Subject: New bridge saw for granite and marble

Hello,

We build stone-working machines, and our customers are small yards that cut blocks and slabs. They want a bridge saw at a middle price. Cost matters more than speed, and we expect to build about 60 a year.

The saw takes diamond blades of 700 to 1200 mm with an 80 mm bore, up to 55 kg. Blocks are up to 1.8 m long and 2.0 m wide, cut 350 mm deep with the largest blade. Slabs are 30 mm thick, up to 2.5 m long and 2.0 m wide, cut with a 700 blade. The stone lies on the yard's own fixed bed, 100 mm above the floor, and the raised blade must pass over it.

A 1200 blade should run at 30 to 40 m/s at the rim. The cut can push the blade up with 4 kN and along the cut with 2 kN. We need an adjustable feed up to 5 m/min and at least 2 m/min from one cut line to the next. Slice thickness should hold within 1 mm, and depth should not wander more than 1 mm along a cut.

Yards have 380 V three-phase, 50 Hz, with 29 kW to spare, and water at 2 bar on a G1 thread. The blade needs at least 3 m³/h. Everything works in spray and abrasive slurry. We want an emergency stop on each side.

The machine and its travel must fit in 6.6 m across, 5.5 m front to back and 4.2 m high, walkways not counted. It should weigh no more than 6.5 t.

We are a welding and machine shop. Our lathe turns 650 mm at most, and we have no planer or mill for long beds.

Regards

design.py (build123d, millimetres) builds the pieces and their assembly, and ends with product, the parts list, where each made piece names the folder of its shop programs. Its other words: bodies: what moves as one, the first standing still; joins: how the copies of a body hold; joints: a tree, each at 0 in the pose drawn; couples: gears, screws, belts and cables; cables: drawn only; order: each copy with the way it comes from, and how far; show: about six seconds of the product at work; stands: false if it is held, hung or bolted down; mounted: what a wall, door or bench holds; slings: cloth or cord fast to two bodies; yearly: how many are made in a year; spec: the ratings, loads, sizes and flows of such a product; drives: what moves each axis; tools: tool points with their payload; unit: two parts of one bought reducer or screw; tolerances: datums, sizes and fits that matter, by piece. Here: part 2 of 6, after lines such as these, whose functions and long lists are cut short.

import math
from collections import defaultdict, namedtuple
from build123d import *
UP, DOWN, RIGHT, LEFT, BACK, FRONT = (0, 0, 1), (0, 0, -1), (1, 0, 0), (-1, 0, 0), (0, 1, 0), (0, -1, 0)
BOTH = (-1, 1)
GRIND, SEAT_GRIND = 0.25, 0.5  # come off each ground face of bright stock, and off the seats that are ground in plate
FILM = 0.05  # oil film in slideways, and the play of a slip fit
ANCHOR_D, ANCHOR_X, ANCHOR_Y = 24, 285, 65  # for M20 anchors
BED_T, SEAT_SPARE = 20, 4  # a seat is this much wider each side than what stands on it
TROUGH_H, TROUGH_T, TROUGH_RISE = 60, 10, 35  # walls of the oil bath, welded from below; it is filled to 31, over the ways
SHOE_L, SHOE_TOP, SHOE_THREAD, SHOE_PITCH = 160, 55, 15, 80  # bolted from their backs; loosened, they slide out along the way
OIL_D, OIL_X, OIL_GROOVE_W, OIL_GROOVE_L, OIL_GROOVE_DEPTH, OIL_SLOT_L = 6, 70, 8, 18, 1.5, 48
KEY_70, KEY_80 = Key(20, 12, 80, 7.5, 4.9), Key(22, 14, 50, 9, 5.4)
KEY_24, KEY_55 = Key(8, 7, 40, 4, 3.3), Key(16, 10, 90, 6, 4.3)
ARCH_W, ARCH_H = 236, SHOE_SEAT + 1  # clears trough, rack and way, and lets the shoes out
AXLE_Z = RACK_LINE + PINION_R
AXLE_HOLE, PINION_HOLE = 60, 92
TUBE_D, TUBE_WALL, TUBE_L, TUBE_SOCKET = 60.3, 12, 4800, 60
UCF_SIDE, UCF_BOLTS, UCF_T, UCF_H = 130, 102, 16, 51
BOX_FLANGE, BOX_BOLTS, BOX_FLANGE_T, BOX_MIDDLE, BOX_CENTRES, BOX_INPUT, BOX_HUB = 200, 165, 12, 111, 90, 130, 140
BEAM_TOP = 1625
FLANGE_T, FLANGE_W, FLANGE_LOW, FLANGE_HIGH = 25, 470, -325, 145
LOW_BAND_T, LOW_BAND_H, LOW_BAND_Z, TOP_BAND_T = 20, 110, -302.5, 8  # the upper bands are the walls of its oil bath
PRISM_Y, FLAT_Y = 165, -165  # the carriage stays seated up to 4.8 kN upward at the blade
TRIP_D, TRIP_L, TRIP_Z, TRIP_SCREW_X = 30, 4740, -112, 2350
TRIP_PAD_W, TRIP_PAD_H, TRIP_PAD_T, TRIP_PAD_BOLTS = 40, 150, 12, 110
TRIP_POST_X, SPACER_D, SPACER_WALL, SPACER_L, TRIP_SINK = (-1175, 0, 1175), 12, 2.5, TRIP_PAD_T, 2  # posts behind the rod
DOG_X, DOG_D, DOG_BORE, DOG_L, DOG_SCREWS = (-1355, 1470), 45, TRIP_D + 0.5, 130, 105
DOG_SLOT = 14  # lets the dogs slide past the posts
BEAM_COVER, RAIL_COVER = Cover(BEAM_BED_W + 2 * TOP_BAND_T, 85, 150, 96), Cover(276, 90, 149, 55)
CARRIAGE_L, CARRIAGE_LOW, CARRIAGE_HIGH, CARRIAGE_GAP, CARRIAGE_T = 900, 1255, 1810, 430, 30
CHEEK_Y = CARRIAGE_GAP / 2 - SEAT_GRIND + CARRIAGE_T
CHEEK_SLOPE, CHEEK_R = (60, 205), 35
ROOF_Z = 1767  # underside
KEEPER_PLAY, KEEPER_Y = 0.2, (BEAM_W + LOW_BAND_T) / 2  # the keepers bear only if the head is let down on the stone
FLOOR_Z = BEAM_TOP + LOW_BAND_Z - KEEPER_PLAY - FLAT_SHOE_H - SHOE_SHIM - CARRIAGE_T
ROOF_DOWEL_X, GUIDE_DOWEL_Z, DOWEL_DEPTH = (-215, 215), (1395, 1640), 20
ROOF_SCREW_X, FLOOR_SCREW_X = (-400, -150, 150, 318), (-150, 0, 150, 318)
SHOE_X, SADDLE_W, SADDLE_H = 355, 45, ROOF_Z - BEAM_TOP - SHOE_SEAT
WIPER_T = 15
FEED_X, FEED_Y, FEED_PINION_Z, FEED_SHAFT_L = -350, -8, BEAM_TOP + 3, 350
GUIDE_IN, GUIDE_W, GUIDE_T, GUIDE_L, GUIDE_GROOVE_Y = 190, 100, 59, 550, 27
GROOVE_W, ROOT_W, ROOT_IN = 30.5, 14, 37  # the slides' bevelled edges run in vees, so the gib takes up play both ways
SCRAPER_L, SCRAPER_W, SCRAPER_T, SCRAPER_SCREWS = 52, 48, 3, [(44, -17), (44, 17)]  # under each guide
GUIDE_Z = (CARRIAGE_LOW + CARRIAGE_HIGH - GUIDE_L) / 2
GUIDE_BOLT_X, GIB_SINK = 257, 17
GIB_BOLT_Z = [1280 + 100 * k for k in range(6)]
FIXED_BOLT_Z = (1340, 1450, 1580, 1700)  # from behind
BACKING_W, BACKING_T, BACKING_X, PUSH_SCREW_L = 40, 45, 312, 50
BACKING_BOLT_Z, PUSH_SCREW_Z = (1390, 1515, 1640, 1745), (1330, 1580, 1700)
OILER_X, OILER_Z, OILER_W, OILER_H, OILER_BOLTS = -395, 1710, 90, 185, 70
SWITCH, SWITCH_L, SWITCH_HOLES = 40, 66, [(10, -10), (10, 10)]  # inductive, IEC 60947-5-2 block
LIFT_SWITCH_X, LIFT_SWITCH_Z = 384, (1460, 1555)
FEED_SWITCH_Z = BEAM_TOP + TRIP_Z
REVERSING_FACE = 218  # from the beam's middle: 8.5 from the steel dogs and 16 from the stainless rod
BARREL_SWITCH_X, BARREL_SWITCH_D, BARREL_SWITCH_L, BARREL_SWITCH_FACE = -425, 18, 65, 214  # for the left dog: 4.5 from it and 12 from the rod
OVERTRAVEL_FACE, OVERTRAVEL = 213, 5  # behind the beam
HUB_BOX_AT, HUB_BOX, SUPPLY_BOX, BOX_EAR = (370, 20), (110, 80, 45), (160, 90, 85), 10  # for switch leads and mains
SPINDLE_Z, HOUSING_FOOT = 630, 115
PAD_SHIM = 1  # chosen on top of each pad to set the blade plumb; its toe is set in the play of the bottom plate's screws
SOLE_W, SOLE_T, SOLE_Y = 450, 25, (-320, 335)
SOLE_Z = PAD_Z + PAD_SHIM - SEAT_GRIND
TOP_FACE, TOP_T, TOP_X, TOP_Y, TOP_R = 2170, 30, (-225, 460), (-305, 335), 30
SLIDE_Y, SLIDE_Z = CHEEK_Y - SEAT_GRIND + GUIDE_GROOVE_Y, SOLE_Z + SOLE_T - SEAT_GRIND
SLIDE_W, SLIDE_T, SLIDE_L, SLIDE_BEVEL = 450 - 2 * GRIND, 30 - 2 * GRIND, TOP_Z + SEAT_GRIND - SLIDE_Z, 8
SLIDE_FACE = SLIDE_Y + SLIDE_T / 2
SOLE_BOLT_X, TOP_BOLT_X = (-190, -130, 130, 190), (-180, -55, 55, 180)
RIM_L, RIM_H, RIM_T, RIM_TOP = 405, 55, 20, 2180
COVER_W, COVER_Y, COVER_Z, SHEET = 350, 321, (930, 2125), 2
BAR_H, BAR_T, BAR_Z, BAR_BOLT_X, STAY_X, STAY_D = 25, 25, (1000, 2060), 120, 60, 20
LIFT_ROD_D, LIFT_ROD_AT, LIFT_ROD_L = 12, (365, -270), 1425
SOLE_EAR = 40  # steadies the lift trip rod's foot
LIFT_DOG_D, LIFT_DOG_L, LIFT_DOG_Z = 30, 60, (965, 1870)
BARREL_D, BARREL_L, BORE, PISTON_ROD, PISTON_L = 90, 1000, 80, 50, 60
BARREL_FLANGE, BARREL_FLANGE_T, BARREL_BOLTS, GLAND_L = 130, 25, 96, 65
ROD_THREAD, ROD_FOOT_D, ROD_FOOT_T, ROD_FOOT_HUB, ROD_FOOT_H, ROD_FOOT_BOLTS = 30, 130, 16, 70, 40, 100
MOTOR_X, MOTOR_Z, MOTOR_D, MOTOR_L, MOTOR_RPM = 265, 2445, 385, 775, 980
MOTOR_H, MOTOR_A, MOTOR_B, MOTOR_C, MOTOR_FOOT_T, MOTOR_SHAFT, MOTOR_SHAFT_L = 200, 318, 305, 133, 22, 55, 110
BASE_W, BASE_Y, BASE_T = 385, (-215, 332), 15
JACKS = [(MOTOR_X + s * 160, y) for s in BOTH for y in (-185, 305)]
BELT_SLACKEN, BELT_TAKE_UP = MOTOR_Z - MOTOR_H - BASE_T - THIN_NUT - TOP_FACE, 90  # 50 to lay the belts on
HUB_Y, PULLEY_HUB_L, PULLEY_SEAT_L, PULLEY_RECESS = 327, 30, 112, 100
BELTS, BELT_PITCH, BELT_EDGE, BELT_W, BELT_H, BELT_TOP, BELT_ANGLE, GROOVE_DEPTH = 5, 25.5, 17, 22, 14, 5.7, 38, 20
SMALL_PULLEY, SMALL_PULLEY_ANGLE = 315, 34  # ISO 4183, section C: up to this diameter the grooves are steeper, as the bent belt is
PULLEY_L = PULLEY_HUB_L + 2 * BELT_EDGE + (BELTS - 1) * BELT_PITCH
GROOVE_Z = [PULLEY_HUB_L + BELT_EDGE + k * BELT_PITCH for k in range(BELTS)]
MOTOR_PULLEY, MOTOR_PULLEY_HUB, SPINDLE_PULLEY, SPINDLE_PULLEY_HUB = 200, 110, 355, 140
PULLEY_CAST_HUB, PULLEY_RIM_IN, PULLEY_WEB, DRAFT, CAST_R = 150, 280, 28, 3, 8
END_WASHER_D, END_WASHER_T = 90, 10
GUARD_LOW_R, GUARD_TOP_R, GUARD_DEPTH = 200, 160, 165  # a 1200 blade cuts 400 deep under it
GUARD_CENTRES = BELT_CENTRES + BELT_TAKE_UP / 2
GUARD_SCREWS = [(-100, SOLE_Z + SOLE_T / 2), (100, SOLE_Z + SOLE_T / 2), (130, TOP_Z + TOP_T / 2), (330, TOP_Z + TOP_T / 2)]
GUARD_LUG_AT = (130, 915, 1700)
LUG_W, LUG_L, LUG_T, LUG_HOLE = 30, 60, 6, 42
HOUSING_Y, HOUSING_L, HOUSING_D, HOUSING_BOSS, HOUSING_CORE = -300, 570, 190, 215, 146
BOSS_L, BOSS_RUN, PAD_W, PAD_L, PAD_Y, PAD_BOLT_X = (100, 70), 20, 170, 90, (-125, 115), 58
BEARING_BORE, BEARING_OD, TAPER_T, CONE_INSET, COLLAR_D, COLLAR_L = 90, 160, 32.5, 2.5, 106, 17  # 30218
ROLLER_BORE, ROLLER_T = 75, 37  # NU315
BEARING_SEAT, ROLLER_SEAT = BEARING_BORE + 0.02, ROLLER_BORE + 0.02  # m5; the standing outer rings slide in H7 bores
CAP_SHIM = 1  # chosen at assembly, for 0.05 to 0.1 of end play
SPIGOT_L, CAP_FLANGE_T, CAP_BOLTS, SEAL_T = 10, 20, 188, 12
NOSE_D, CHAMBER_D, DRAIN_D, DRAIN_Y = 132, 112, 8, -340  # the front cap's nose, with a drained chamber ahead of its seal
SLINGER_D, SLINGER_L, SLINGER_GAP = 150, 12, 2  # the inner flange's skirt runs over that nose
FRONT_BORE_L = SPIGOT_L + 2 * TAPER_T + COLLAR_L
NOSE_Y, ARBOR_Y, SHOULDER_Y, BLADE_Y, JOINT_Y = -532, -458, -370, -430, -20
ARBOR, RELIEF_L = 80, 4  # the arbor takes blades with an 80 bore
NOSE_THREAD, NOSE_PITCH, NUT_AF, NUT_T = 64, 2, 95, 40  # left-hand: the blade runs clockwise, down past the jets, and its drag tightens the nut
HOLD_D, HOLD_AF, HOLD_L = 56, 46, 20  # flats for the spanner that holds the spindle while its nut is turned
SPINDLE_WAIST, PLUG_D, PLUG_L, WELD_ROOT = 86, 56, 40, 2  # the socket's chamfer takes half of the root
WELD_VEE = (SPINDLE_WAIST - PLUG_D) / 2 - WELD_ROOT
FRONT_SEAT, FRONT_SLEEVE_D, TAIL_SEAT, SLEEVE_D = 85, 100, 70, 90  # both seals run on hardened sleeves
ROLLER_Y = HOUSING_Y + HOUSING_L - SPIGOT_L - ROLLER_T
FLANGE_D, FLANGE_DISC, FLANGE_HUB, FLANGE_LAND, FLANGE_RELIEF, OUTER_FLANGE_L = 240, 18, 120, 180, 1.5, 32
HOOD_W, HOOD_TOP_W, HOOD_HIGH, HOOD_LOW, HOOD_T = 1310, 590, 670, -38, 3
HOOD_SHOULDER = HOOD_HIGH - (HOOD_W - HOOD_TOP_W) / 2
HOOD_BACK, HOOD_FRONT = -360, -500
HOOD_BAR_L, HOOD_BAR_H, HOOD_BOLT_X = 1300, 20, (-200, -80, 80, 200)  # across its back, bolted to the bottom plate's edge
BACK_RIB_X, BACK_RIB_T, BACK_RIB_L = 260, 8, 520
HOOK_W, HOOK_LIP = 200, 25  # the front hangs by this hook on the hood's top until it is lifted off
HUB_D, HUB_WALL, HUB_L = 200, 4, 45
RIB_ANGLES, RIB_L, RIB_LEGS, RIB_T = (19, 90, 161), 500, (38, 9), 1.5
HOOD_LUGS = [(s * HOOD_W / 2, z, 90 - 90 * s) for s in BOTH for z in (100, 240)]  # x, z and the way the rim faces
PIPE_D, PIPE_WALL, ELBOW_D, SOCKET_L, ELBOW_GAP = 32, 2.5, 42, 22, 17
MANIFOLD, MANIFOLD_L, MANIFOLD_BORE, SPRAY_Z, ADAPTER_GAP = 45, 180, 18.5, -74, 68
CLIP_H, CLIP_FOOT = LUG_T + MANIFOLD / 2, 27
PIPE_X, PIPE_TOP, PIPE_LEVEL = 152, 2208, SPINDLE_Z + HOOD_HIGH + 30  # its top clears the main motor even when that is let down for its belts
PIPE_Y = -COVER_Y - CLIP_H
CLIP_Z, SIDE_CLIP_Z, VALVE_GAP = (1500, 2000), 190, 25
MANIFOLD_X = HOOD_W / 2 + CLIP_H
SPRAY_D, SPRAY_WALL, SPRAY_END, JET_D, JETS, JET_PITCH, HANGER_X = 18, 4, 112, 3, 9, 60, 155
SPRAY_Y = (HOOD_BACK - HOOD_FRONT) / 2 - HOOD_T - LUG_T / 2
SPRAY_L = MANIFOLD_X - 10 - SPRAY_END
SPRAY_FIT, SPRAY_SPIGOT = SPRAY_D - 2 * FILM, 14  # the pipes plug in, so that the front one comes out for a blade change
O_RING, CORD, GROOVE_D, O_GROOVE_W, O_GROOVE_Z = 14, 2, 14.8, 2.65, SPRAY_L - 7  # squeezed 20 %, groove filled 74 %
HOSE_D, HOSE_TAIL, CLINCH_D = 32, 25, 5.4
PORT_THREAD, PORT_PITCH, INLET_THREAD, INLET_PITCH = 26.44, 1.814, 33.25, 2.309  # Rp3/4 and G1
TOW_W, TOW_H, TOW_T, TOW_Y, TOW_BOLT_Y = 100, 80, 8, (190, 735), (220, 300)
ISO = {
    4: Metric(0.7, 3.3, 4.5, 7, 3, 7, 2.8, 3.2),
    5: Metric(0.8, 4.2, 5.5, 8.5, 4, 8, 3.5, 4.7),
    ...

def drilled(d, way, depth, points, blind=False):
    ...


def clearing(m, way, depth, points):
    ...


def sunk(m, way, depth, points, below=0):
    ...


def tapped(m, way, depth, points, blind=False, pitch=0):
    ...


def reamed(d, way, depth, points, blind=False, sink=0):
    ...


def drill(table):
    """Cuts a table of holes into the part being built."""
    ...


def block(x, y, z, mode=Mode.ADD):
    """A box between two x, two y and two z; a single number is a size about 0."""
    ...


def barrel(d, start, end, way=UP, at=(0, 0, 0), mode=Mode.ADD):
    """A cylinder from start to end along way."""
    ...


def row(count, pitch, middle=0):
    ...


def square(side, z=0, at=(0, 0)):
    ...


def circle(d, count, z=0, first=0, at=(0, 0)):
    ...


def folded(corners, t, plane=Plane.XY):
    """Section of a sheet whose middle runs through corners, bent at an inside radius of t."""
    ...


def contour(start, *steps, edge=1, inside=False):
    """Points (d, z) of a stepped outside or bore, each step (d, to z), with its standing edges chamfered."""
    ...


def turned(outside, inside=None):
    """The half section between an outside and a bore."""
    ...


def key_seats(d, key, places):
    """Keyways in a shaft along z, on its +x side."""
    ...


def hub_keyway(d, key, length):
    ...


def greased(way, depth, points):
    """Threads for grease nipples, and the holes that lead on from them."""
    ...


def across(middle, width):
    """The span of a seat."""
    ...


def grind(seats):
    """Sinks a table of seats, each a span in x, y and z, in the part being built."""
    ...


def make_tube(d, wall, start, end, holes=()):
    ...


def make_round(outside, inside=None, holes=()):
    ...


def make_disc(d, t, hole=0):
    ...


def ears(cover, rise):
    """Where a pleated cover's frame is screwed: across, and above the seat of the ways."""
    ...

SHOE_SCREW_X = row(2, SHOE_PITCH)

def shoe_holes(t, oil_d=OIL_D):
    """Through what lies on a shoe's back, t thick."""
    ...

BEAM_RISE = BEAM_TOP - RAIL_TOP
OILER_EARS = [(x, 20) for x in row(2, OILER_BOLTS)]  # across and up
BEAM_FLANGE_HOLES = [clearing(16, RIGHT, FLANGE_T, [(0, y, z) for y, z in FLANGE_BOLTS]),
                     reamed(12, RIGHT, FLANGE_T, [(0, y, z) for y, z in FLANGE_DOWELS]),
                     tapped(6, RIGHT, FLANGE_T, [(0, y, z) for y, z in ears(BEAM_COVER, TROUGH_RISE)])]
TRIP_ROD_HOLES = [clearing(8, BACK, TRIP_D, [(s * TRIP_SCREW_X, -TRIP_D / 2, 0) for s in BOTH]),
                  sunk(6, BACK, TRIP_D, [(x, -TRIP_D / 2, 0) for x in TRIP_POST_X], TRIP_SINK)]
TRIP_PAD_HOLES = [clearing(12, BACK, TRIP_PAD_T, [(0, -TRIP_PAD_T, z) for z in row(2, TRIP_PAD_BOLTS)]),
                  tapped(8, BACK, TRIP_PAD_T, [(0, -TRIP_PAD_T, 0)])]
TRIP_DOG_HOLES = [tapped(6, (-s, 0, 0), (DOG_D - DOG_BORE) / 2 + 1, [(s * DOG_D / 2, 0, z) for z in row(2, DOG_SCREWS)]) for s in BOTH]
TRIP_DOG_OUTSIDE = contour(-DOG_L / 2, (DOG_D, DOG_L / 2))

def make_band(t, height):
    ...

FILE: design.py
def make_lower_band():
    return make_band(LOW_BAND_T, LOW_BAND_H - SEAT_GRIND)


def make_upper_band():
    return make_band(TOP_BAND_T, TROUGH_H)


def make_beam_flange():
    with BuildPart() as flange:
        block((0, FLANGE_T), FLANGE_W, (FLANGE_LOW, FLANGE_HIGH))
        fillet(flange.edges().filter_by(Axis.X), FLANGE_T)
        barrel(TUBE_D + 10, 0, FLANGE_T, RIGHT, (0, 0, AXLE_Z - BEAM_RISE), Mode.SUBTRACT)
        drill(BEAM_FLANGE_HOLES)
    return flange.part


def make_trip_rod():
    with BuildPart() as rod:
        barrel(TRIP_D, -TRIP_L / 2, TRIP_L / 2, RIGHT)
        drill(TRIP_ROD_HOLES)
    return rod.part


def make_trip_rod_pad():
    with BuildPart() as pad:
        block(TRIP_PAD_W, (-TRIP_PAD_T, 0), TRIP_PAD_H)
        fillet(pad.edges().filter_by(Axis.Y), TRIP_PAD_T)
        drill(TRIP_PAD_HOLES)
    return pad.part


def make_spacer():
    return make_tube(SPACER_D, SPACER_WALL, 0, SPACER_L)


def make_trip_dog():
    with BuildPart() as dog:
        revolve(turned(TRIP_DOG_OUTSIDE, [(DOG_BORE, z) for z in row(2, DOG_L)]), Axis.Z)
        block(DOG_SLOT, (-DOG_D, 0), DOG_L, Mode.SUBTRACT)
        drill(TRIP_DOG_HOLES)
    return dog.part


# ---------------------------------------------------------------- carriage

def on_cheek(points):
    """Points (x, height above the floor) on the cheek's outer face."""
    return [(x, 0, z - CARRIAGE_LOW) for x, z in points]


CHEEK_SCREWS = [(x, ROOF_Z + CARRIAGE_T / 2) for x in ROOF_SCREW_X] + [(x, FLOOR_Z + CARRIAGE_T / 2) for x in FLOOR_SCREW_X]
OILER_SCREWS = [(OILER_X + x, OILER_Z + z) for x, z in OILER_EARS]
LIFT_SWITCH_SCREWS = [(LIFT_SWITCH_X + along, z + across) for z in LIFT_SWITCH_Z for along, across in SWITCH_HOLES]
GUIDE_SEATS = [across(-GUIDE_IN - GUIDE_W / 2, GUIDE_W), (GUIDE_IN - SEAT_SPARE, BACKING_X + BACKING_W / 2 + SEAT_SPARE)]
CHEEK_SEATS = [*[(x, (0, SEAT_GRIND), across(GUIDE_L / 2, CARRIAGE_L)) for x in GUIDE_SEATS],
               *[(across(0, CARRIAGE_L), (CARRIAGE_T - SEAT_GRIND, CARRIAGE_T), across(z + CARRIAGE_T / 2 - CARRIAGE_LOW, CARRIAGE_T)) for z in (FLOOR_Z, ROOF_Z)]]


def cheek_holes(switch_face):
    return [sunk(12, BACK, CARRIAGE_T, on_cheek(CHEEK_SCREWS), SEAT_GRIND),
            clearing(16, BACK, CARRIAGE_T, on_cheek([(-GUIDE_BOLT_X, z) for z in FIXED_BOLT_Z])),
            reamed(12, BACK, CARRIAGE_T, on_cheek([(x, ROOF_Z + CARRIAGE_T / 2) for x in ROOF_DOWEL_X] + [(-GUIDE_BOLT_X, z) for z in GUIDE_DOWEL_Z])),
            tapped(16, BACK, CARRIAGE_T, on_cheek([(GUIDE_BOLT_X, z) for z in GIB_BOLT_Z])),
            tapped(12, BACK, CARRIAGE_T, on_cheek([(BACKING_X, z) for z in BACKING_BOLT_Z])),
            tapped(5, LEFT, 12, [(CARRIAGE_L / 2, CHEEK_Y - switch_face - along, FEED_SWITCH_Z + across - CARRIAGE_LOW) for along, across in SWITCH_HOLES], True)]


REAR_CHEEK_HOLES = cheek_holes(OVERTRAVEL_FACE)
FRONT_CHEEK_HOLES = cheek_holes(REVERSING_FACE) + [tapped(6, BACK, 14, on_cheek(OILER_SCREWS), True), tapped(5, BACK, 12, on_cheek(LIFT_SWITCH_SCREWS), True),
                                                   tapped(BARREL_SWITCH_D, BACK, CARRIAGE_T, on_cheek([(BARREL_SWITCH_X, FEED_SWITCH_Z)]), pitch=1)]


def make_cheek(holes):
    half, high = CARRIAGE_L / 2, CARRIAGE_HIGH - CARRIAGE_LOW
    with BuildPart() as cheek:
        with BuildSketch(Plane.XZ) as outline:
            Polygon((-half, 0), (half, 0), (half, high - CHEEK_SLOPE[1]), (half - CHEEK_SLOPE[0], high), (-half, high), align=None)
            fillet(outline.vertices().group_by(Axis.Y)[0], CHEEK_R)
        extrude(amount=-CARRIAGE_T)
        grind(CHEEK_SEATS)
        drill(holes)
    return cheek.part


def make_front_cheek():
    return make_cheek(FRONT_CHEEK_HOLES)


def make_rear_cheek():
    return make_cheek(REAR_CHEEK_HOLES)


def edge_taps(places):
    return [tapped(12, (0, s, 0), 24, [(s * x, -s * CARRIAGE_GAP / 2, CARRIAGE_T / 2) for x in places], True) for s in BOTH]


SHOES = [(s * SHOE_X, y) for y in (PRISM_Y, FLAT_Y) for s in BOTH]
KEEPERS = [(a * SHOE_X, b * KEEPER_Y) for a in BOTH for b in BOTH]
OIL_PORTS, KEEPER_PORTS = ([(x - math.copysign(OIL_X, x), y) for x, y in shoes] for shoes in (SHOES, KEEPERS))
HUB_BOX_SCREWS = [(x, HUB_BOX_AT[1]) for x in row(2, HUB_BOX[0] + 2 * BOX_EAR, HUB_BOX_AT[0])]
ROOF_HOLES = edge_taps(ROOF_SCREW_X) + [
    *[reamed(12, (0, s, 0), DOWEL_DEPTH + 2, [(x, -s * CARRIAGE_GAP / 2, CARRIAGE_T / 2) for x in ROOF_DOWEL_X], True) for s in BOTH],
    clearing(10, DOWN, CARRIAGE_T, [(x + screw, y, CARRIAGE_T) for x, y in SHOES for screw in SHOE_SCREW_X]),
    tapped(10, DOWN, CARRIAGE_T, circle(BOX_BOLTS, 4, CARRIAGE_T, at=(FEED_X, FEED_Y))),
    tapped(14, DOWN, CARRIAGE_T, square(UCF_BOLTS, CARRIAGE_T, (FEED_X, FEED_Y))),
    tapped(12, DOWN, CARRIAGE_T, circle(ROD_FOOT_BOLTS, 4, CARRIAGE_T, 45)),
    tapped(5, DOWN, 12, [(x, y, CARRIAGE_T) for x, y in HUB_BOX_SCREWS], True),
    drilled(OIL_D, DOWN, CARRIAGE_T, [(x, y, CARRIAGE_T) for x, y in OIL_PORTS])]
FLOOR_HOLES = [*edge_taps(FLOOR_SCREW_X), clearing(10, UP, CARRIAGE_T, [(x + screw, y, 0) for x, y in KEEPERS for screw in SHOE_SCREW_X]),
               *greased(UP, CARRIAGE_T, [(x, y, 0) for x, y in KEEPER_PORTS])]
SADDLE_HOLES = shoe_holes(SADDLE_H, OIL_D + 2)
WIPER_HOLES = [tapped(6, RIGHT, WIPER_T, [(-WIPER_T, y, z) for y, z in ears(BEAM_COVER, TROUGH_RISE)])]


def make_carriage_roof():
    with BuildPart() as roof:
        block(CARRIAGE_L, CARRIAGE_GAP, (0, CARRIAGE_T))
        barrel(AXLE_HOLE, 0, CARRIAGE_T, at=(FEED_X, FEED_Y, 0), mode=Mode.SUBTRACT)
        drill(ROOF_HOLES)
    return roof.part


def make_carriage_floor():
    with BuildPart() as floor:
        block(CARRIAGE_L - 2 * WIPER_T, CARRIAGE_GAP, (0, CARRIAGE_T))
        drill(FLOOR_HOLES)
    return floor.part


def make_saddle():
    with BuildPart() as saddle:
        block(SHOE_L, SADDLE_W, (-SADDLE_H, 0))
        drill(SADDLE_HOLES)
    return saddle.part


def make_wiper_plate():
    with BuildPart() as plate:
        block((-WIPER_T, 0), CARRIAGE_GAP - 2, (ARCH_H, ROOF_Z - BEAM_TOP))
        drill(WIPER_HOLES)
    return plate.part


SLIDE_EDGE = SLIDE_W / 2 - GUIDE_IN
VEE_POINT = SLIDE_EDGE + SLIDE_T / 2 - SLIDE_BEVEL + FILM  # where the flanks of a guide's vee would meet
GUIDE_GROOVE = [(0, GROOVE_W / 2), (VEE_POINT - GROOVE_W / 2, GROOVE_W / 2), (VEE_POINT - ROOT_W / 2, ROOT_W / 2), (ROOT_IN, ROOT_W / 2)]
GUIDE_HOLE_X = GUIDE_BOLT_X - GUIDE_IN
GIB_SINK_D = ISO[16].head + 3
GIB_HOLES = [drilled(18, BACK, GUIDE_T, [(GUIDE_HOLE_X, -GUIDE_T, z - GUIDE_Z) for z in GIB_BOLT_Z])]  # with room to set the gib
GIB_NIPPLE, GUIDE_NIPPLE = (ROOT_IN, -GUIDE_T, GUIDE_L / 2), (GUIDE_W, -GUIDE_GROOVE_Y, GUIDE_L / 2)  # grease for the slides
GIB_SMALL_HOLES = [*greased(BACK, GUIDE_T - GUIDE_GROOVE_Y, [GIB_NIPPLE]), tapped(5, UP, 10, [(x, y - GUIDE_GROOVE_Y, 0) for x, y in SCRAPER_SCREWS], True)]
FIXED_GUIDE_HOLES = [tapped(16, FRONT, 28, [(GUIDE_HOLE_X, 0, GUIDE_Z + GUIDE_L - z) for z in FIXED_BOLT_Z], True),
                     reamed(12, FRONT, DOWEL_DEPTH + 2, [(GUIDE_HOLE_X, 0, GUIDE_Z + GUIDE_L - z) for z in GUIDE_DOWEL_Z], True),
                     *greased(LEFT, GUIDE_W - ROOT_IN, [GUIDE_NIPPLE]), tapped(5, DOWN, 10, [(x, y - GUIDE_GROOVE_Y, GUIDE_L) for x, y in SCRAPER_SCREWS], True)]
BACKING_HOLES = [clearing(12, BACK, BACKING_T, [(0, -BACKING_T, z - GUIDE_Z) for z in BACKING_BOLT_Z]),
                 tapped(12, LEFT, BACKING_W, [(BACKING_W / 2, -BACKING_T / 2, z - GUIDE_Z) for z in PUSH_SCREW_Z])]


def mirrored(half):
    """An outline from the half that lies above the x axis."""
    return [(x, -y) for x, y in half] + half[::-1]


def make_guide(holes, sinks=False):
    with BuildPart() as guide:
        block((0, GUIDE_W), (-GUIDE_T, 0), (0, GUIDE_L))
        with BuildSketch(Plane.XY.shift_origin((0, -GUIDE_GROOVE_Y, 0))):
            Polygon(*mirrored(GUIDE_GROOVE), align=None)
        extrude(amount=GUIDE_L, mode=Mode.SUBTRACT)
        drill(holes)
        for point in holes[0].points if sinks else ():
            barrel(GIB_SINK_D, 0, GIB_SINK, BACK, point, Mode.SUBTRACT)
    return guide.part


def make_gib():
    return make_guide(GIB_HOLES + GIB_SMALL_HOLES, sinks=True)


def make_fixed_guide():
    return make_guide(FIXED_GUIDE_HOLES)


def make_backing_bar():
    with BuildPart() as bar:
        block(BACKING_W, (-BACKING_T, 0), (0, GUIDE_L))
        drill(BACKING_HOLES)
    return bar.part


def make_scraper(t, clear):
    """Fits round a slide's edge."""
    edge, face = SLIDE_EDGE + clear, SLIDE_T / 2 + clear
    with BuildPart() as scraper:
        with BuildSketch():
            Rectangle(SCRAPER_L, SCRAPER_W, align=(Align.MIN, Align.CENTER))
            Polygon(*mirrored([(0, face), (edge - SLIDE_BEVEL, face), (edge, face - SLIDE_BEVEL)]), align=None, mode=Mode.SUBTRACT)
            with Locations(*SCRAPER_SCREWS):
                Circle(ISO[5].clear / 2, mode=Mode.SUBTRACT)
        extrude(amount=t)
    return scraper.part


def make_slide_wiper():
    return make_scraper(SCRAPER_T, 0)


def make_wiper_clamp():
    return make_scraper(SHEET, 1.5)


ROD_FOOT_OUTSIDE = contour(0, (ROD_FOOT_D, ROD_FOOT_T), (ROD_FOOT_HUB, ROD_FOOT_H))
ROD_LOCK = (ROD_FOOT_HUB / 2, 0, (ROD_FOOT_T + ROD_FOOT_H) / 2)
ROD_FOOT_HOLES = [tapped(8, LEFT, (ROD_FOOT_HUB - ROD_THREAD) / 2 + 1, [ROD_LOCK]), clearing(12, DOWN, ROD_FOOT_T, circle(ROD_FOOT_BOLTS, 4, ROD_FOOT_T, 45)),
                  tapped(ROD_THREAD, DOWN, ROD_FOOT_H, [(0, 0, ROD_FOOT_H)], pitch=2)]


def make_rod_foot():
    return make_round(ROD_FOOT_OUTSIDE, holes=ROD_FOOT_HOLES)


# ---------------------------------------------------------------- head

SOLE_BOLTS, TOP_BOLTS = ([(x, s * SLIDE_Y) for s in BOTH for x in places] for places in (SOLE_BOLT_X, TOP_BOLT_X))
REAR_SLIDE_HOLES = [tapped(16, way, 32, [(x, y, 0) for x in places], True) for way, y, places in ((BACK, 0, SOLE_BOLT_X), (FRONT, SLIDE_L, TOP_BOLT_X))]
FRONT_SLIDE_HOLES = REAR_SLIDE_HOLES + [tapped(8, DOWN, 17, [(s * BAR_BOLT_X, z - SLIDE_Z, SLIDE_T / 2) for s in BOTH for z in BAR_Z], True)]


def make_slide(holes):
    """Lying on its back, with its y up the head."""
    with BuildPart() as slide:
        block(SLIDE_W, (0, SLIDE_L), SLIDE_T)
        chamfer(slide.edges().filter_by(Axis.Y), SLIDE_BEVEL)
        drill(holes)
    return slide.part


def make_front_slide():
    return make_slide(FRONT_SLIDE_HOLES)


def make_rear_slide():
    return make_slide(REAR_SLIDE_HOLES)


PAD_BOLTS = [(s * PAD_BOLT_X, y) for y in PAD_Y for s in BOTH]
PAD_DOWEL_Y = 28
PAD_DOWELS = [(s * PAD_BOLT_X, y - s * PAD_DOWEL_Y) for s, y in zip(BOTH, PAD_Y)]
TOP_PLATE_HOLES = [clearing(16, DOWN, TOP_T, [(x, y, TOP_T) for x, y in TOP_BOLTS]),
                   tapped(12, DOWN, TOP_T, square(BARREL_BOLTS, TOP_T)),
                   tapped(20, DOWN, TOP_T, [(x, y, TOP_T) for x, y in JACKS]),
                   tapped(LIFT_ROD_D, DOWN, TOP_T, [(*LIFT_ROD_AT, TOP_T)]),
                   tapped(8, FRONT, 18, [(x, TOP_Y[1], TOP_T / 2) for x, _ in GUARD_SCREWS[2:]], True),
                   tapped(10, RIGHT, 20, [(TOP_X[0], y, TOP_T / 2) for y in TOW_BOLT_Y], True)]
SOLE_HOLES = [clearing(16, DOWN, SOLE_T, [(x, y, SOLE_T) for x, y in SOLE_BOLTS + PAD_BOLTS]),
              reamed(12, DOWN, SOLE_T, [(x, y, SOLE_T) for x, y in PAD_DOWELS]),
              drilled(LIFT_ROD_D + 1, DOWN, SOLE_T, [(*LIFT_ROD_AT, SOLE_T)]),
              tapped(8, FRONT, 18, [(x, SOLE_Y[1], SOLE_T / 2) for x, _ in GUARD_SCREWS[:2]], True),
              tapped(10, BACK, 20, [(x, SOLE_Y[0], SOLE_T / 2) for x in HOOD_BOLT_X], True)]
TOP_PLATE_SEATS = [(across(0, 2 * TOP_X[1]), across(s * SLIDE_Y, SLIDE_T), (0, SEAT_GRIND)) for s in BOTH]
SOLE_SEATS = [*[(x, y, (SOLE_T - SEAT_GRIND, SOLE_T)) for x, y, _ in TOP_PLATE_SEATS], (across(0, PAD_W), across(0, 2 * SOLE_Y[1]), (0, SEAT_GRIND))]
MOTOR_FEET = [(x, HUB_Y - MOTOR_C - y) for x in row(2, MOTOR_A) for y in (0, MOTOR_B)]
MOTOR_BASE_HOLES = [tapped(16, DOWN, BASE_T, [(x, y, BASE_T) for x, y in MOTOR_FEET])]


def make_top_plate():
    with BuildPart() as plate:
        block(TOP_X, TOP_Y, (0, TOP_T))
        fillet(plate.edges().filter_by(Axis.Z).group_by(Axis.X)[-1], TOP_R)
        barrel(PISTON_ROD + 10, 0, TOP_T, mode=Mode.SUBTRACT)
        grind(TOP_PLATE_SEATS)
        drill(TOP_PLATE_HOLES)
    return plate.part


def make_top_rim():
    with BuildPart() as rim:
        block((0, RIM_L), (-RIM_T, 0), (-RIM_H, 0))
    return rim.part


def make_bottom_plate():
    with BuildPart() as plate:
        block(SOLE_W, SOLE_Y, (0, SOLE_T))
        block((0, LIFT_ROD_AT[0] + SOLE_EAR / 2), (SOLE_Y[0], LIFT_ROD_AT[1] + SOLE_EAR / 2), (0, SOLE_T))
        fillet(plate.edges().filter_by(Axis.Z), SOLE_T / 2)
        grind(SOLE_SEATS)
        drill(SOLE_HOLES)
    return plate.part


def make_pad_shim():
    with BuildPart() as shim:
        with BuildSketch():
            RectangleRounded(PAD_W - CAST_R, PAD_L - CAST_R, CAST_R)
        extrude(amount=PAD_SHIM)
        drill([clearing(16, UP, PAD_SHIM, [(s * PAD_BOLT_X, 0, 0) for s in BOTH]), clearing(12, UP, PAD_SHIM, [(-PAD_BOLT_X, PAD_DOWEL_Y, 0)])])
    return shim.part


def make_motor_base():
    with BuildPart() as base:
        block(BASE_W, BASE_Y, (0, BASE_T))
        fillet(base.edges().filter_by(Axis.Z), BASE_T)
        barrel(ISO[16].head + 8, 0, BASE_T, at=(TOP_BOLT_X[-1] - MOTOR_X, SLIDE_Y, 0), mode=Mode.SUBTRACT)  # comes down over a screw's head
        drill(MOTOR_BASE_HOLES + [drilled(ANCHOR_D, UP, BASE_T, [(x - MOTOR_X, y, 0) for x, y in JACKS])])
    return base.part


COVER_DEPTH, COVER_L, BAR_L = COVER_Y - SLIDE_FACE, COVER_Z[1] - COVER_Z[0], COVER_W - 2 * SHEET
COVER_LINE = [(s * (COVER_W - SHEET) / 2, y) for s, y in ((-1, -1), (-1, SHEET / 2 - COVER_DEPTH), (1, SHEET / 2 - COVER_DEPTH), (1, -1))]
COVER_HOLES = [*[clearing(6, (-s, 0, 0), SHEET, [(s * COVER_W / 2, -BAR_T / 2, z - COVER_Z[0]) for z in BAR_Z]) for s in BOTH],
               drilled(STAY_D + 2, BACK, SHEET, [(s * STAY_X, -COVER_DEPTH, BAR_Z[0] - COVER_Z[0]) for s in BOTH]),
               drilled(CLINCH_D, BACK, SHEET, [(PIPE_X - CLIP_FOOT, -COVER_DEPTH, z - COVER_Z[0]) for z in CLIP_Z])]
COVER_BAR_HOLES = [clearing(8, BACK, BAR_T, [(s * BAR_BOLT_X, -BAR_T, 0) for s in BOTH]),
                   tapped(10, BACK, BAR_T, [(s * STAY_X, -BAR_T, 0) for s in BOTH]),
                   *[tapped(6, (-s, 0, 0), 14, [(s * BAR_L / 2, -BAR_T / 2, 0)], True) for s in BOTH]]
STAY_L = -HOOD_BACK - SLIDE_FACE - BAR_T


def make_folded(line, t, length, holes=()):
    with BuildPart() as sheet:
        extrude(folded(line, t), length, dir=UP)
        drill(holes)
    return sheet.part


def make_front_cover():
    return make_folded(COVER_LINE, SHEET, COVER_L, COVER_HOLES)


def make_cover_bar():
    with BuildPart() as bar:
        block(BAR_L, (-BAR_T, 0), BAR_H)
        drill(COVER_BAR_HOLES)
    return bar.part


STAY_WALL = 4


def make_hood_stay():
    return make_tube(STAY_D, STAY_WALL, 0, STAY_L)


LIFT_ROD_THREAD = 45
LIFT_DOG_OUTSIDE = contour(0, (LIFT_DOG_D, LIFT_DOG_L))
LIFT_DOG_BORE, LIFT_DOG_SCREW = LIFT_ROD_D + 0.2, LIFT_DOG_L - 12
LIFT_DOG_HOLES = [tapped(6, LEFT, (LIFT_DOG_D - LIFT_ROD_D) / 2 + 1, [(LIFT_DOG_D / 2, 0, LIFT_DOG_SCREW)])]


def make_lift_trip_rod():
    with BuildPart() as rod:
        barrel(LIFT_ROD_D, -LIFT_ROD_L, 0)
    return rod.part


def make_lift_dog():
    return make_round(LIFT_DOG_OUTSIDE, [(LIFT_DOG_BORE, 0), (LIFT_DOG_BORE, LIFT_DOG_L)], LIFT_DOG_HOLES)


# ---------------------------------------------------------------- spindle; each piece's z runs toward the rear, and its y up

def housing_outside(stock=0):
    """The barrel with its turned bosses, and any stock on them."""
    boss, rear = HOUSING_BOSS + 2 * stock, HOUSING_L - BOSS_L[1]
    run = 2 * stock * BOSS_RUN / (HOUSING_BOSS - HOUSING_D)
    return [(boss, -stock), (boss, BOSS_L[0] - run), (HOUSING_D, BOSS_L[0] + BOSS_RUN), (HOUSING_D, rear - BOSS_RUN), (boss, rear + run), (boss, HOUSING_L + stock)]


HOUSING_INSIDE = contour(0, (BEARING_OD, FRONT_BORE_L), (HOUSING_CORE, ROLLER_Y - HOUSING_Y), (BEARING_OD, HOUSING_L), inside=True)
BORE_RELIEF_D, BORE_RELIEF_L = BEARING_OD + 1, 3  # for the grinding wheel, at both shoulders
BORE_RELIEF_Z = (FRONT_BORE_L - BORE_RELIEF_L, ROLLER_Y - HOUSING_Y)
NIPPLE_Z = (SPIGOT_L + TAPER_T + COLLAR_L / 2, ROLLER_Y - HOUSING_Y - 14)
HOUSING_TOP_HOLES = [tapped(16, FRONT, 28, [(-x, HOUSING_FOOT, y - HOUSING_Y) for x, y in PAD_BOLTS], True),
                     reamed(12, FRONT, 22, [(-x, HOUSING_FOOT, y - HOUSING_Y) for x, y in PAD_DOWELS], True)]
HOUSING_HOLES = [tapped(10, UP, 22, circle(CAP_BOLTS, 6, 0, 30), True), tapped(10, DOWN, 22, circle(CAP_BOLTS, 6, HOUSING_L, 30), True),
                 tapped(10, LEFT, (HOUSING_BOSS - HOUSING_CORE) / 2 + 1, [(HOUSING_BOSS / 2, 0, z) for z in NIPPLE_Z], pitch=1)]


def housing_body(stock=0):
    """The barrel with its two pads, and any stock on bosses and pads."""
    with BuildPart() as body:
        revolve(turned(housing_outside(stock)), Axis.Z)
        with BuildSketch(Plane.XZ):
            with Locations(*[(0, y - HOUSING_Y) for y in PAD_Y]):
                RectangleRounded(PAD_W, PAD_L, CAST_R)
        extrude(amount=HOUSING_FOOT + stock, dir=BACK, taper=DRAFT / 2)
        fillet(body.edges(Select.NEW), CAST_R / 2)
    return body.part


def make_spindle_housing():
    body = housing_body()
    with BuildPart() as housing:
        add(body)
        revolve(turned(HOUSING_INSIDE), Axis.Z, mode=Mode.SUBTRACT)
        for z in BORE_RELIEF_Z:
            barrel(BORE_RELIEF_D, z, z + BORE_RELIEF_L, mode=Mode.SUBTRACT)
        drill(HOUSING_TOP_HOLES + HOUSING_HOLES)
    return housing.part


CONE_Y = HOUSING_Y + SPIGOT_L + TAPER_T
SLEEVE_Y = CONE_Y - TAPER_T + CONE_INSET  # the nut clamps flanges, front sleeve and cone against the collar
SPINDLE_STEPS = [(HOLD_D, NOSE_Y + HOLD_L), (NOSE_THREAD, ARBOR_Y), (ARBOR - FILM, SHOULDER_Y + 1), (FRONT_SEAT - FILM, SLEEVE_Y + 1), (BEARING_SEAT, CONE_Y),
                 (COLLAR_D, CONE_Y + COLLAR_L), (BEARING_SEAT, CONE_Y + COLLAR_L + TAPER_T), (SPINDLE_WAIST, JOINT_Y), (PLUG_D - FILM, JOINT_Y + PLUG_L)]
SPINDLE_OUTSIDE = contour(0, *[(d, y - NOSE_Y) for d, y in SPINDLE_STEPS])
SPINDLE_OUTSIDE[-5:-3] = [(SPINDLE_WAIST, JOINT_Y - NOSE_Y - WELD_VEE), (SPINDLE_WAIST - 2 * WELD_VEE, JOINT_Y - NOSE_Y)]
# Reliefs at the shoulders, for thread and grinding wheel: diameter, and the z of the front edge
SPINDLE_RELIEFS = [(d, y - NOSE_Y) for d, y in ((NOSE_THREAD - 2 * NOSE_PITCH, ARBOR_Y - RELIEF_L), (ARBOR - 1, SHOULDER_Y + 1 - RELIEF_L), (FRONT_SEAT - 1, SLEEVE_Y + 1 - RELIEF_L),
                                                (BEARING_BORE - 1, CONE_Y - RELIEF_L), (BEARING_BORE - 1, CONE_Y + COLLAR_L))]
TAIL_STEP = ROLLER_Y + ROLLER_T - 1 - JOINT_Y
TAIL_RELIEFS = [(ROLLER_BORE - 1, ROLLER_Y - JOINT_Y), (TAIL_SEAT - 1, TAIL_STEP)]
ARBOR_KEY_Y = (SHOULDER_Y + BLADE_Y) / 2
TAIL_END, PULLEY_KEY_Y = HUB_Y + MOTOR_SHAFT_L, HUB_Y + PULLEY_SEAT_L / 2
TAIL_L = TAIL_END - JOINT_Y
TAIL_OUTSIDE = [(SPINDLE_WAIST - 2 * WELD_VEE, 0), (SPINDLE_WAIST, WELD_VEE), *contour(0, (SPINDLE_WAIST, ROLLER_Y - JOINT_Y), (ROLLER_SEAT, TAIL_STEP), (TAIL_SEAT - FILM, TAIL_L))[2:]]
TAIL_SOCKET = contour(0, (PLUG_D, PLUG_L + 4), inside=True)[:2] + [(PLUG_D, PLUG_L + 4)]
TAIL_HOLES = [tapped(20, DOWN, 40, [(0, 0, TAIL_L)], True)]


def reliefs(table, width=RELIEF_L):
    with BuildSketch(Plane.XZ) as grooves:
        with Locations(*[(d / 2, z) for d, z in table]):
            Rectangle(RELIEF_L, width, align=(Align.MIN, Align.MIN))
    return grooves.sketch

def make_spindle():
    with BuildPart() as spindle:
        revolve(turned(SPINDLE_OUTSIDE), Axis.Z)
        revolve(reliefs(SPINDLE_RELIEFS), Axis.Z, mode=Mode.SUBTRACT)
        extrude(key_seats(ARBOR, KEY_80, [ARBOR_KEY_Y - NOSE_Y]), KEY_80.h, mode=Mode.SUBTRACT)
        for s in BOTH:
            block((s * HOLD_AF / 2, s * HOLD_D), HOLD_D, (0, HOLD_L - 2), Mode.SUBTRACT)
    return spindle.part


def make_pulley_shaft():
    with BuildPart() as shaft:
        revolve(turned(TAIL_OUTSIDE), Axis.Z)
        revolve(turned(TAIL_SOCKET), Axis.Z, mode=Mode.SUBTRACT)
        revolve(reliefs(TAIL_RELIEFS), Axis.Z, mode=Mode.SUBTRACT)
        extrude(key_seats(TAIL_SEAT, KEY_70, [PULLEY_KEY_Y - JOINT_Y]), KEY_70.h, mode=Mode.SUBTRACT)
        drill(TAIL_HOLES)
    return shaft.part


Sleeve = namedtuple("Sleeve", "d bore length")
REAR_SLEEVE, FRONT_SLEEVE = Sleeve(SLEEVE_D, TAIL_SEAT, HUB_Y - ROLLER_Y - ROLLER_T), Sleeve(FRONT_SLEEVE_D, FRONT_SEAT, SLEEVE_Y - SHOULDER_Y)

# The caps' own z runs from the spigot's face away from the housing
CAP_Y = HOUSING_Y + SPIGOT_L
FRONT_CAP_L, REAR_CAP_L = CAP_Y - SHOULDER_Y - SLINGER_GAP, SPIGOT_L + CAP_SHIM + CAP_FLANGE_T
CAP_STEPS = [(BEARING_OD - 2 * FILM, SPIGOT_L + CAP_SHIM), (HOUSING_BOSS, REAR_CAP_L)]
CAP_RECESS, CAP_RECESS_L = 146, 4
FRONT_CAP_OUTSIDE, REAR_CAP_OUTSIDE = contour(0, *CAP_STEPS, (NOSE_D, FRONT_CAP_L)), contour(0, *CAP_STEPS)


def cap_inside(shaft, *beyond):
    return contour(0, (CAP_RECESS, CAP_RECESS_L), (shaft + 20, CAP_RECESS_L + SEAL_T + 0.5), (shaft + 2, REAR_CAP_L), *beyond, inside=True)


FRONT_CAP_INSIDE, REAR_CAP_INSIDE = cap_inside(FRONT_SLEEVE_D, (CHAMBER_D, FRONT_CAP_L)), cap_inside(SLEEVE_D)
REAR_CAP_HOLES = [clearing(10, DOWN, CAP_FLANGE_T, circle(CAP_BOLTS, 6, REAR_CAP_L, 30))]
FRONT_CAP_HOLES = REAR_CAP_HOLES + [drilled(DRAIN_D, BACK, (NOSE_D - CHAMBER_D) / 2 + 1, [(0, -NOSE_D / 2, CAP_Y - DRAIN_Y)])]


def sleeve_contours(sleeve):
    return contour(0, (sleeve.d, sleeve.length)), contour(0, (sleeve.bore, sleeve.length), inside=True)


def make_seal_sleeve():
    return make_round(*sleeve_contours(REAR_SLEEVE))


def make_front_sleeve():
    return make_round(*sleeve_contours(FRONT_SLEEVE))


def make_cap_shim():
    return make_tube(HOUSING_BOSS, (HOUSING_BOSS - BEARING_OD - 1) / 2, 0, CAP_SHIM, [clearing(10, UP, CAP_SHIM, circle(CAP_BOLTS, 6, 0, 30))])


def make_front_cap():
    return make_round(FRONT_CAP_OUTSIDE, FRONT_CAP_INSIDE, FRONT_CAP_HOLES)


def make_rear_cap():
    return make_round(REAR_CAP_OUTSIDE, REAR_CAP_INSIDE, REAR_CAP_HOLES)


def flange_contours(hub, *bores):
    """A blade flange from its clamping face, which is relieved so that it grips at the rim."""
    length = bores[-1][1]
    outside = [(FLANGE_D - 2, 0), (FLANGE_D, 1), (FLANGE_D, FLANGE_DISC), (hub, OUTER_FLANGE_L - 4), (hub, length - 1), (hub - 2, length)]
    return outside, [(FLANGE_LAND, 0), (FLANGE_LAND, FLANGE_RELIEF), *contour(FLANGE_RELIEF, *bores, inside=True)]


INNER_FLANGE_L = SHOULDER_Y - BLADE_Y
INNER_FLANGE = flange_contours(SLINGER_D, (ARBOR, INNER_FLANGE_L), (NOSE_D + 2 * SLINGER_GAP, INNER_FLANGE_L + SLINGER_L))
OUTER_FLANGE = flange_contours(FLANGE_HUB, (ARBOR, OUTER_FLANGE_L))


def make_inner_flange():
    with BuildPart() as flange:
        revolve(turned(*INNER_FLANGE), Axis.Z)
        hub_keyway(ARBOR, KEY_80, INNER_FLANGE_L)
    return flange.part


def make_outer_flange():
    return make_round(*OUTER_FLANGE)


def pulley_contours(pitch_d, hub, bore):
    return (contour(0, (hub, PULLEY_HUB_L), (pitch_d + 2 * BELT_TOP, PULLEY_L)),
            contour(0, (bore, PULLEY_SEAT_L), (PULLEY_RECESS, PULLEY_L), inside=True))


def belt_section(pitch_d, depth):
    """Corners (r, z) of a belt or its groove."""
    angle = SMALL_PULLEY_ANGLE if pitch_d <= SMALL_PULLEY else BELT_ANGLE
    top, narrow = pitch_d / 2 + BELT_TOP, BELT_W / 2 - depth * math.tan(math.radians(angle / 2))
    return [(top, -BELT_W / 2), (top, BELT_W / 2), (top - depth, narrow), (top - depth, -narrow)]


def pulley_hollows(beyond=0):
    """The cast hollows on each side of the large pulley's web, carried on beyond its faces."""
    deep, slope = (PULLEY_L - PULLEY_HUB_L - PULLEY_WEB) / 2, math.tan(math.radians(DRAFT))
    hub, rim = PULLEY_CAST_HUB / 2, PULLEY_RIM_IN / 2
    with BuildSketch(Plane.XZ) as hollows:
        for face, way in ((PULLEY_HUB_L, 1), (PULLEY_L, -1)):
            corners = [(r + s * slope * depth, face + way * depth) for r, s, depth in ((hub, 1, -beyond), (rim, -1, -beyond), (rim, -1, deep), (hub, 1, deep))]
            Polygon(*corners[::way], align=None)
        fillet([v for v in hollows.vertices() if PULLEY_HUB_L + 1 < v.Y < PULLEY_L - 1], CAST_R)
    return hollows.sketch


def make_pulley(pitch_d, hub, bore, key, hollows=None):
    with BuildPart() as pulley:
        revolve(turned(*pulley_contours(pitch_d, hub, bore)), Axis.Z)
        with BuildSketch(Plane.XZ):
            with Locations(*[(0, z) for z in GROOVE_Z]):
                Polygon(*belt_section(pitch_d, GROOVE_DEPTH), align=None)
        revolve(axis=Axis.Z, mode=Mode.SUBTRACT)
        if hollows:
            revolve(hollows, Axis.Z, mode=Mode.SUBTRACT)
        hub_keyway(bore, key, PULLEY_SEAT_L)
    return pulley.part


def make_motor_pulley():
    return make_pulley(MOTOR_PULLEY, MOTOR_PULLEY_HUB, MOTOR_SHAFT, KEY_55)


def make_spindle_pulley():
    return make_pulley(SPINDLE_PULLEY, SPINDLE_PULLEY_HUB, TAIL_SEAT, KEY_70, pulley_hollows())


def make_end_washer():
    return make_disc(END_WASHER_D, END_WASHER_T, ISO[20].clear)


# ---------------------------------------------------------------- belt guard: its x runs from the spindle to the motor, its z to the rear

GUARD_SLOPE = math.degrees(math.asin((GUARD_LOW_R - GUARD_TOP_R) / GUARD_CENTRES))
GUARD_SIDE = math.sqrt(GUARD_CENTRES**2 - (GUARD_LOW_R - GUARD_TOP_R) ** 2)
GUARD_AT = Plane((0, TOP_Y[1], SPINDLE_Z), (MOTOR_X, 0, MOTOR_Z - SPINDLE_Z), BACK)
GUARD_BACK_HOLES = [clearing(8, DOWN, HOOD_T, [tuple(GUARD_AT.to_local_coords(Vector(x, TOP_Y[1] + HOOD_T, z))) for x, z in GUARD_SCREWS])]
GUARD_NORMAL = Vector(0, 1).rotate(Axis.Z, -GUARD_SLOPE)
GUARD_LUGS = [GUARD_NORMAL * GUARD_LOW_R + Vector(1, 0).rotate(Axis.Z, -GUARD_SLOPE) * s for s in GUARD_LUG_AT]  # on the rim's outside
GUARD_RIM_HOLES = [clearing(6, tuple(-GUARD_NORMAL), SHEET, [(p.X, p.Y, z) for p in GUARD_LUGS for z in (LUG_HOLE, GUARD_DEPTH - LUG_HOLE)])]


def belt_outline(low, top, centres=GUARD_CENTRES):
    """Two circles, round spindle and motor, and their tangents."""
    slope = math.asin((low - top) / centres)
    a, b = (low * math.sin(slope), low * math.cos(slope)), (centres + top * math.sin(slope), top * math.cos(slope))
    with BuildSketch() as outline:
        with BuildLine():
            ThreePointArc(a, (-low, 0), (a[0], -a[1]))
            Line((a[0], -a[1]), (b[0], -b[1]))
            ThreePointArc((b[0], -b[1]), (centres + top, 0), b)
            Line(b, a)
        make_face()
    return outline.sketch


def make_guard_back():
    with BuildPart() as back:
        extrude(belt_outline(GUARD_LOW_R, GUARD_TOP_R), HOOD_T, dir=UP)
        with BuildSketch():
            Circle(SPINDLE_PULLEY_HUB / 2 + 6)
            low, high = (GUARD_AT.to_local_coords(Vector(MOTOR_X, TOP_Y[1], MOTOR_Z + z)) for z in (-BELT_SLACKEN, BELT_TAKE_UP))
            SlotCenterPoint((low + high) / 2, high, MOTOR_PULLEY_HUB + 20)  # the motor rises as the belts stretch
        extrude(amount=HOOD_T, mode=Mode.SUBTRACT)
        drill(GUARD_BACK_HOLES)
    return back.part


def make_guard_lid():
    with BuildPart() as lid:
        extrude(belt_outline(GUARD_LOW_R, GUARD_TOP_R), SHEET, dir=UP)
        block((GUARD_CENTRES, GUARD_CENTRES + GUARD_TOP_R + LUG_T + SHEET), LUG_W + 10, (0, SHEET))  # for the lug by which it hangs on the rim
    return lid.part


def make_guard_rim():
    with BuildPart() as rim:
        extrude(belt_outline(GUARD_LOW_R, GUARD_TOP_R), GUARD_DEPTH, dir=UP)
        extrude(belt_outline(GUARD_LOW_R - SHEET, GUARD_TOP_R - SHEET), GUARD_DEPTH, dir=UP, mode=Mode.SUBTRACT)
        split(bisect_by=Plane.ZX, keep=Keep.TOP)
        drill(GUARD_RIM_HOLES)
    return rim.part


LUG_HOLES = [tapped(6, RIGHT, LUG_T, [(-LUG_T, 0, LUG_HOLE)])]


def make_lug():
    with BuildPart() as lug:
        block((-LUG_T, 0), LUG_W, (0, LUG_L))
        fillet(lug.edges().filter_by(Axis.X).group_by(Axis.Z)[-1], LUG_T)
        drill(LUG_HOLES)
    return lug.part


# ---------------------------------------------------------------- hood: its y is up, its z runs to the front

HOOD_DEPTH = HOOD_BACK - HOOD_FRONT - 2 * HOOD_T
HANGER_Z = SPRAY_Z + SPRAY_D / 2  # feet of the lugs that carry spray pipes and manifold


def hood_corners(inset=0):
    mitre = inset * math.tan(math.radians(22.5))
    half = [(HOOD_W / 2 - inset, HOOD_LOW), (HOOD_W / 2 - inset, HOOD_SHOULDER - mitre), (HOOD_TOP_W / 2 - mitre, HOOD_HIGH - inset)]
    return half + [(-x, y) for x, y in half[::-1]]


HOOD_LINE = hood_corners(HOOD_T / 2)
HOOD_RIM_HOLES = [*[clearing(6, tuple(Vector(-1, 0).rotate(Axis.Z, turn)), HOOD_T, [(x, y, HOOD_DEPTH - LUG_HOLE)]) for x, y, turn in HOOD_LUGS],
                  clearing(6, FRONT, HOOD_T, [(0, HOOD_HIGH, HOOD_DEPTH - LUG_HOLE)]),
                  clearing(6, LEFT, HOOD_T, [(HOOD_W / 2, HANGER_Z + LUG_HOLE, z) for z in row(2, 2 * LUG_W + 20, HOOD_DEPTH / 2)]),
                  drilled(CLINCH_D, LEFT, HOOD_T, [(HOOD_W / 2, SIDE_CLIP_Z, HOOD_DEPTH / 2 + CLIP_FOOT)])]
HOOD_FRONT_HOLES = [clearing(6, UP, HOOD_T, [(HANGER_X, HANGER_Z + LUG_HOLE, 0)])]
HOOD_BAR_Y, HOOD_BAR_T = SOLE_Z + SOLE_T / 2 - SPINDLE_Z, SOLE_Y[0] - HOOD_BACK
HOOD_BACK_HOLES = HOOD_FRONT_HOLES + [clearing(10, UP, HOOD_T, [(x, HOOD_BAR_Y, 0) for x in HOOD_BOLT_X] + [(s * STAY_X, BAR_Z[0] - SPINDLE_Z, 0) for s in BOTH])]
HOOD_BAR_HOLES = [clearing(10, DOWN, HOOD_BAR_T, [(x, 0, 0) for x in HOOD_BOLT_X])]
HOOK_REACH = HOOD_BACK - HOOD_FRONT + 2 * HOOD_T
HOOK_LINE = [(0, HOOD_T / 2), (HOOK_REACH, HOOD_T / 2), (HOOK_REACH, -HOOK_LIP)]  # from the hood's front edge to the rear
HOOK_HOLES = [clearing(6, FRONT, HOOD_T, [(HOOD_T + LUG_HOLE, HOOD_T, HOOK_W / 2)])]


def make_hood_wall(boss, opening, holes):
    with BuildPart() as wall:
        with BuildSketch() as outline:
            Polygon(*hood_corners(), align=None)
            fillet(outline.vertices(), 2 * HOOD_T)
            Circle(boss / 2)
            Circle(opening / 2, mode=Mode.SUBTRACT)
        extrude(amount=HOOD_T)
        drill(holes)
    return wall.part


def make_hood_back():
    return make_hood_wall(HUB_D, SLINGER_D + 6, HOOD_BACK_HOLES)


def make_hood_bar():
    with BuildPart() as bar:
        block(HOOD_BAR_L, HOOD_BAR_H, (-HOOD_BAR_T, 0))
        drill(HOOD_BAR_HOLES)
    return bar.part


def make_back_rib():
    with BuildPart() as rib:
        block(BACK_RIB_T, (0, BACK_RIB_L), (-HOOD_BAR_T, 0))
    return rib.part


def make_hood_hook():
    return make_folded(HOOK_LINE, HOOD_T, HOOK_W, HOOK_HOLES)


def make_hood_front():
    return make_hood_wall(HUB_D + 2 * HUB_WALL, HUB_D - 2 * HUB_WALL, HOOD_FRONT_HOLES)


def make_hood_rim():
    return make_folded(HOOD_LINE, HOOD_T, HOOD_DEPTH, HOOD_RIM_HOLES)


def make_hub_ring():
    return make_tube(HUB_D, HUB_WALL, 0, HUB_L)


def make_hub_disc():
    return make_disc(HUB_D, HOOD_T)


def make_hood_rib():
    """A tapered strip folded square along its middle; x runs along the fold."""
    with BuildPart() as rib:
        for x, leg in zip((0, RIB_L), RIB_LEGS):
            with BuildSketch(Plane.YZ.offset(x)):
                with BuildLine():
                    for r in (RIB_T, 2 * RIB_T):
                        Line((r, -leg), (r, 0))
                        CenterArc((0, 0), r, 0, 90)
                        Line((0, r), (-leg, r))
                    Line((RIB_T, -leg), (2 * RIB_T, -leg))
                    Line((-leg, RIB_T), (-leg, 2 * RIB_T))
                make_face()
        loft(ruled=True)
    return rib.part


# ---------------------------------------------------------------- water

MANIFOLD_HOLES = [drilled(MANIFOLD_BORE, BACK, MANIFOLD_L - 12, [(0, -MANIFOLD_L / 2, 0)], True),
                  reamed(SPRAY_D, RIGHT, MANIFOLD / 2, [(-MANIFOLD / 2, s * SPRAY_Y, 0) for s in BOTH], sink=SPRAY_D + 2),
                  tapped(PORT_THREAD, DOWN, 13, [(0, 0, MANIFOLD / 2)], True, PORT_PITCH),
                  tapped(20, BACK, 13, [(0, -MANIFOLD_L / 2, 0)], True, 1.5)]
SPRAY_HOLES = [drilled(JET_D, LEFT, SPRAY_WALL + 0.5, [(SPRAY_D / 2, 0, z) for z in row(JETS, JET_PITCH, SPRAY_L / 2)]),
               tapped(12, UP, 13, [(0, 0, 0)], True, 1.5)]
SPRAY_OUTSIDE = [(SPRAY_D, 0), (SPRAY_D, SPRAY_L - SPRAY_SPIGOT - 1), (SPRAY_FIT, SPRAY_L - SPRAY_SPIGOT), (SPRAY_FIT, SPRAY_L - 1), (SPRAY_FIT - 2, SPRAY_L)]


def make_manifold():
    with BuildPart() as manifold:
        block(MANIFOLD, MANIFOLD_L, MANIFOLD)
        drill(MANIFOLD_HOLES)
    return manifold.part


def make_spray_pipe():
    with BuildPart() as pipe:
        revolve(turned(SPRAY_OUTSIDE, [(SPRAY_D - 2 * SPRAY_WALL, z) for z in (0, SPRAY_L)]), Axis.Z)
        revolve(reliefs([(GROOVE_D, O_GROOVE_Z)], O_GROOVE_W), Axis.Z, mode=Mode.SUBTRACT)
        drill(SPRAY_HOLES)
    return pipe.part


# Corners of the water pipe, on the head, from its inlet to the manifold
SLOPE_X = HOOD_TOP_W / 2 + 12
PIPE_WAY = [Vector(p) for p in (
    (PIPE_X - 90, PIPE_Y, PIPE_TOP), (PIPE_X, PIPE_Y, PIPE_TOP), (PIPE_X, PIPE_Y, PIPE_LEVEL), (PIPE_X, BLADE_Y, PIPE_LEVEL), (SLOPE_X, BLADE_Y, PIPE_LEVEL),
    (MANIFOLD_X, BLADE_Y, PIPE_LEVEL - MANIFOLD_X + SLOPE_X), (MANIFOLD_X, BLADE_Y, SPINDLE_Z + SPRAY_Z + MANIFOLD / 2))]
PIPE_RUNS = [(b - a).length for a, b in zip(PIPE_WAY, PIPE_WAY[1:])]
PIPE_LENGTHS = {"Inlet pipe": PIPE_RUNS[0] - 2 * ELBOW_GAP, "Down pipe": PIPE_RUNS[1] - 2 * ELBOW_GAP, "Offset pipe": PIPE_RUNS[2] - 2 * ELBOW_GAP,
                "Top pipe": PIPE_RUNS[3] - 2 * ELBOW_GAP, "Slope pipe": PIPE_RUNS[4] / 2 - ELBOW_GAP - VALVE_GAP, "Side pipe": PIPE_RUNS[5] - ELBOW_GAP - ADAPTER_GAP}


def make_pipe(name):
    return make_tube(PIPE_D, PIPE_WALL, 0, PIPE_LENGTHS[name])


# ---------------------------------------------------------------- trays, brackets, cabinets

def chain_line(runs, step):
    """Points (s, z, heading) about every step along a drag chain, which starts level at its fixed end."""
    here, heading, points = Vector(0, 0), 0, []
    for size, turn in runs:
        length = size * abs(math.radians(turn)) if turn else size
        count = max(round(length / step), 1)
        chord = 2 * size * math.sin(abs(math.radians(turn)) / count / 2) if turn else length / count
        for _ in range(count):
            points.append((here.X, here.Y, heading))
            here += Vector(chord, 0).rotate(Axis.Z, heading + abs(turn) / count / 2)
            heading += abs(turn) / count
    return points + [(here.X, here.Y, heading)]
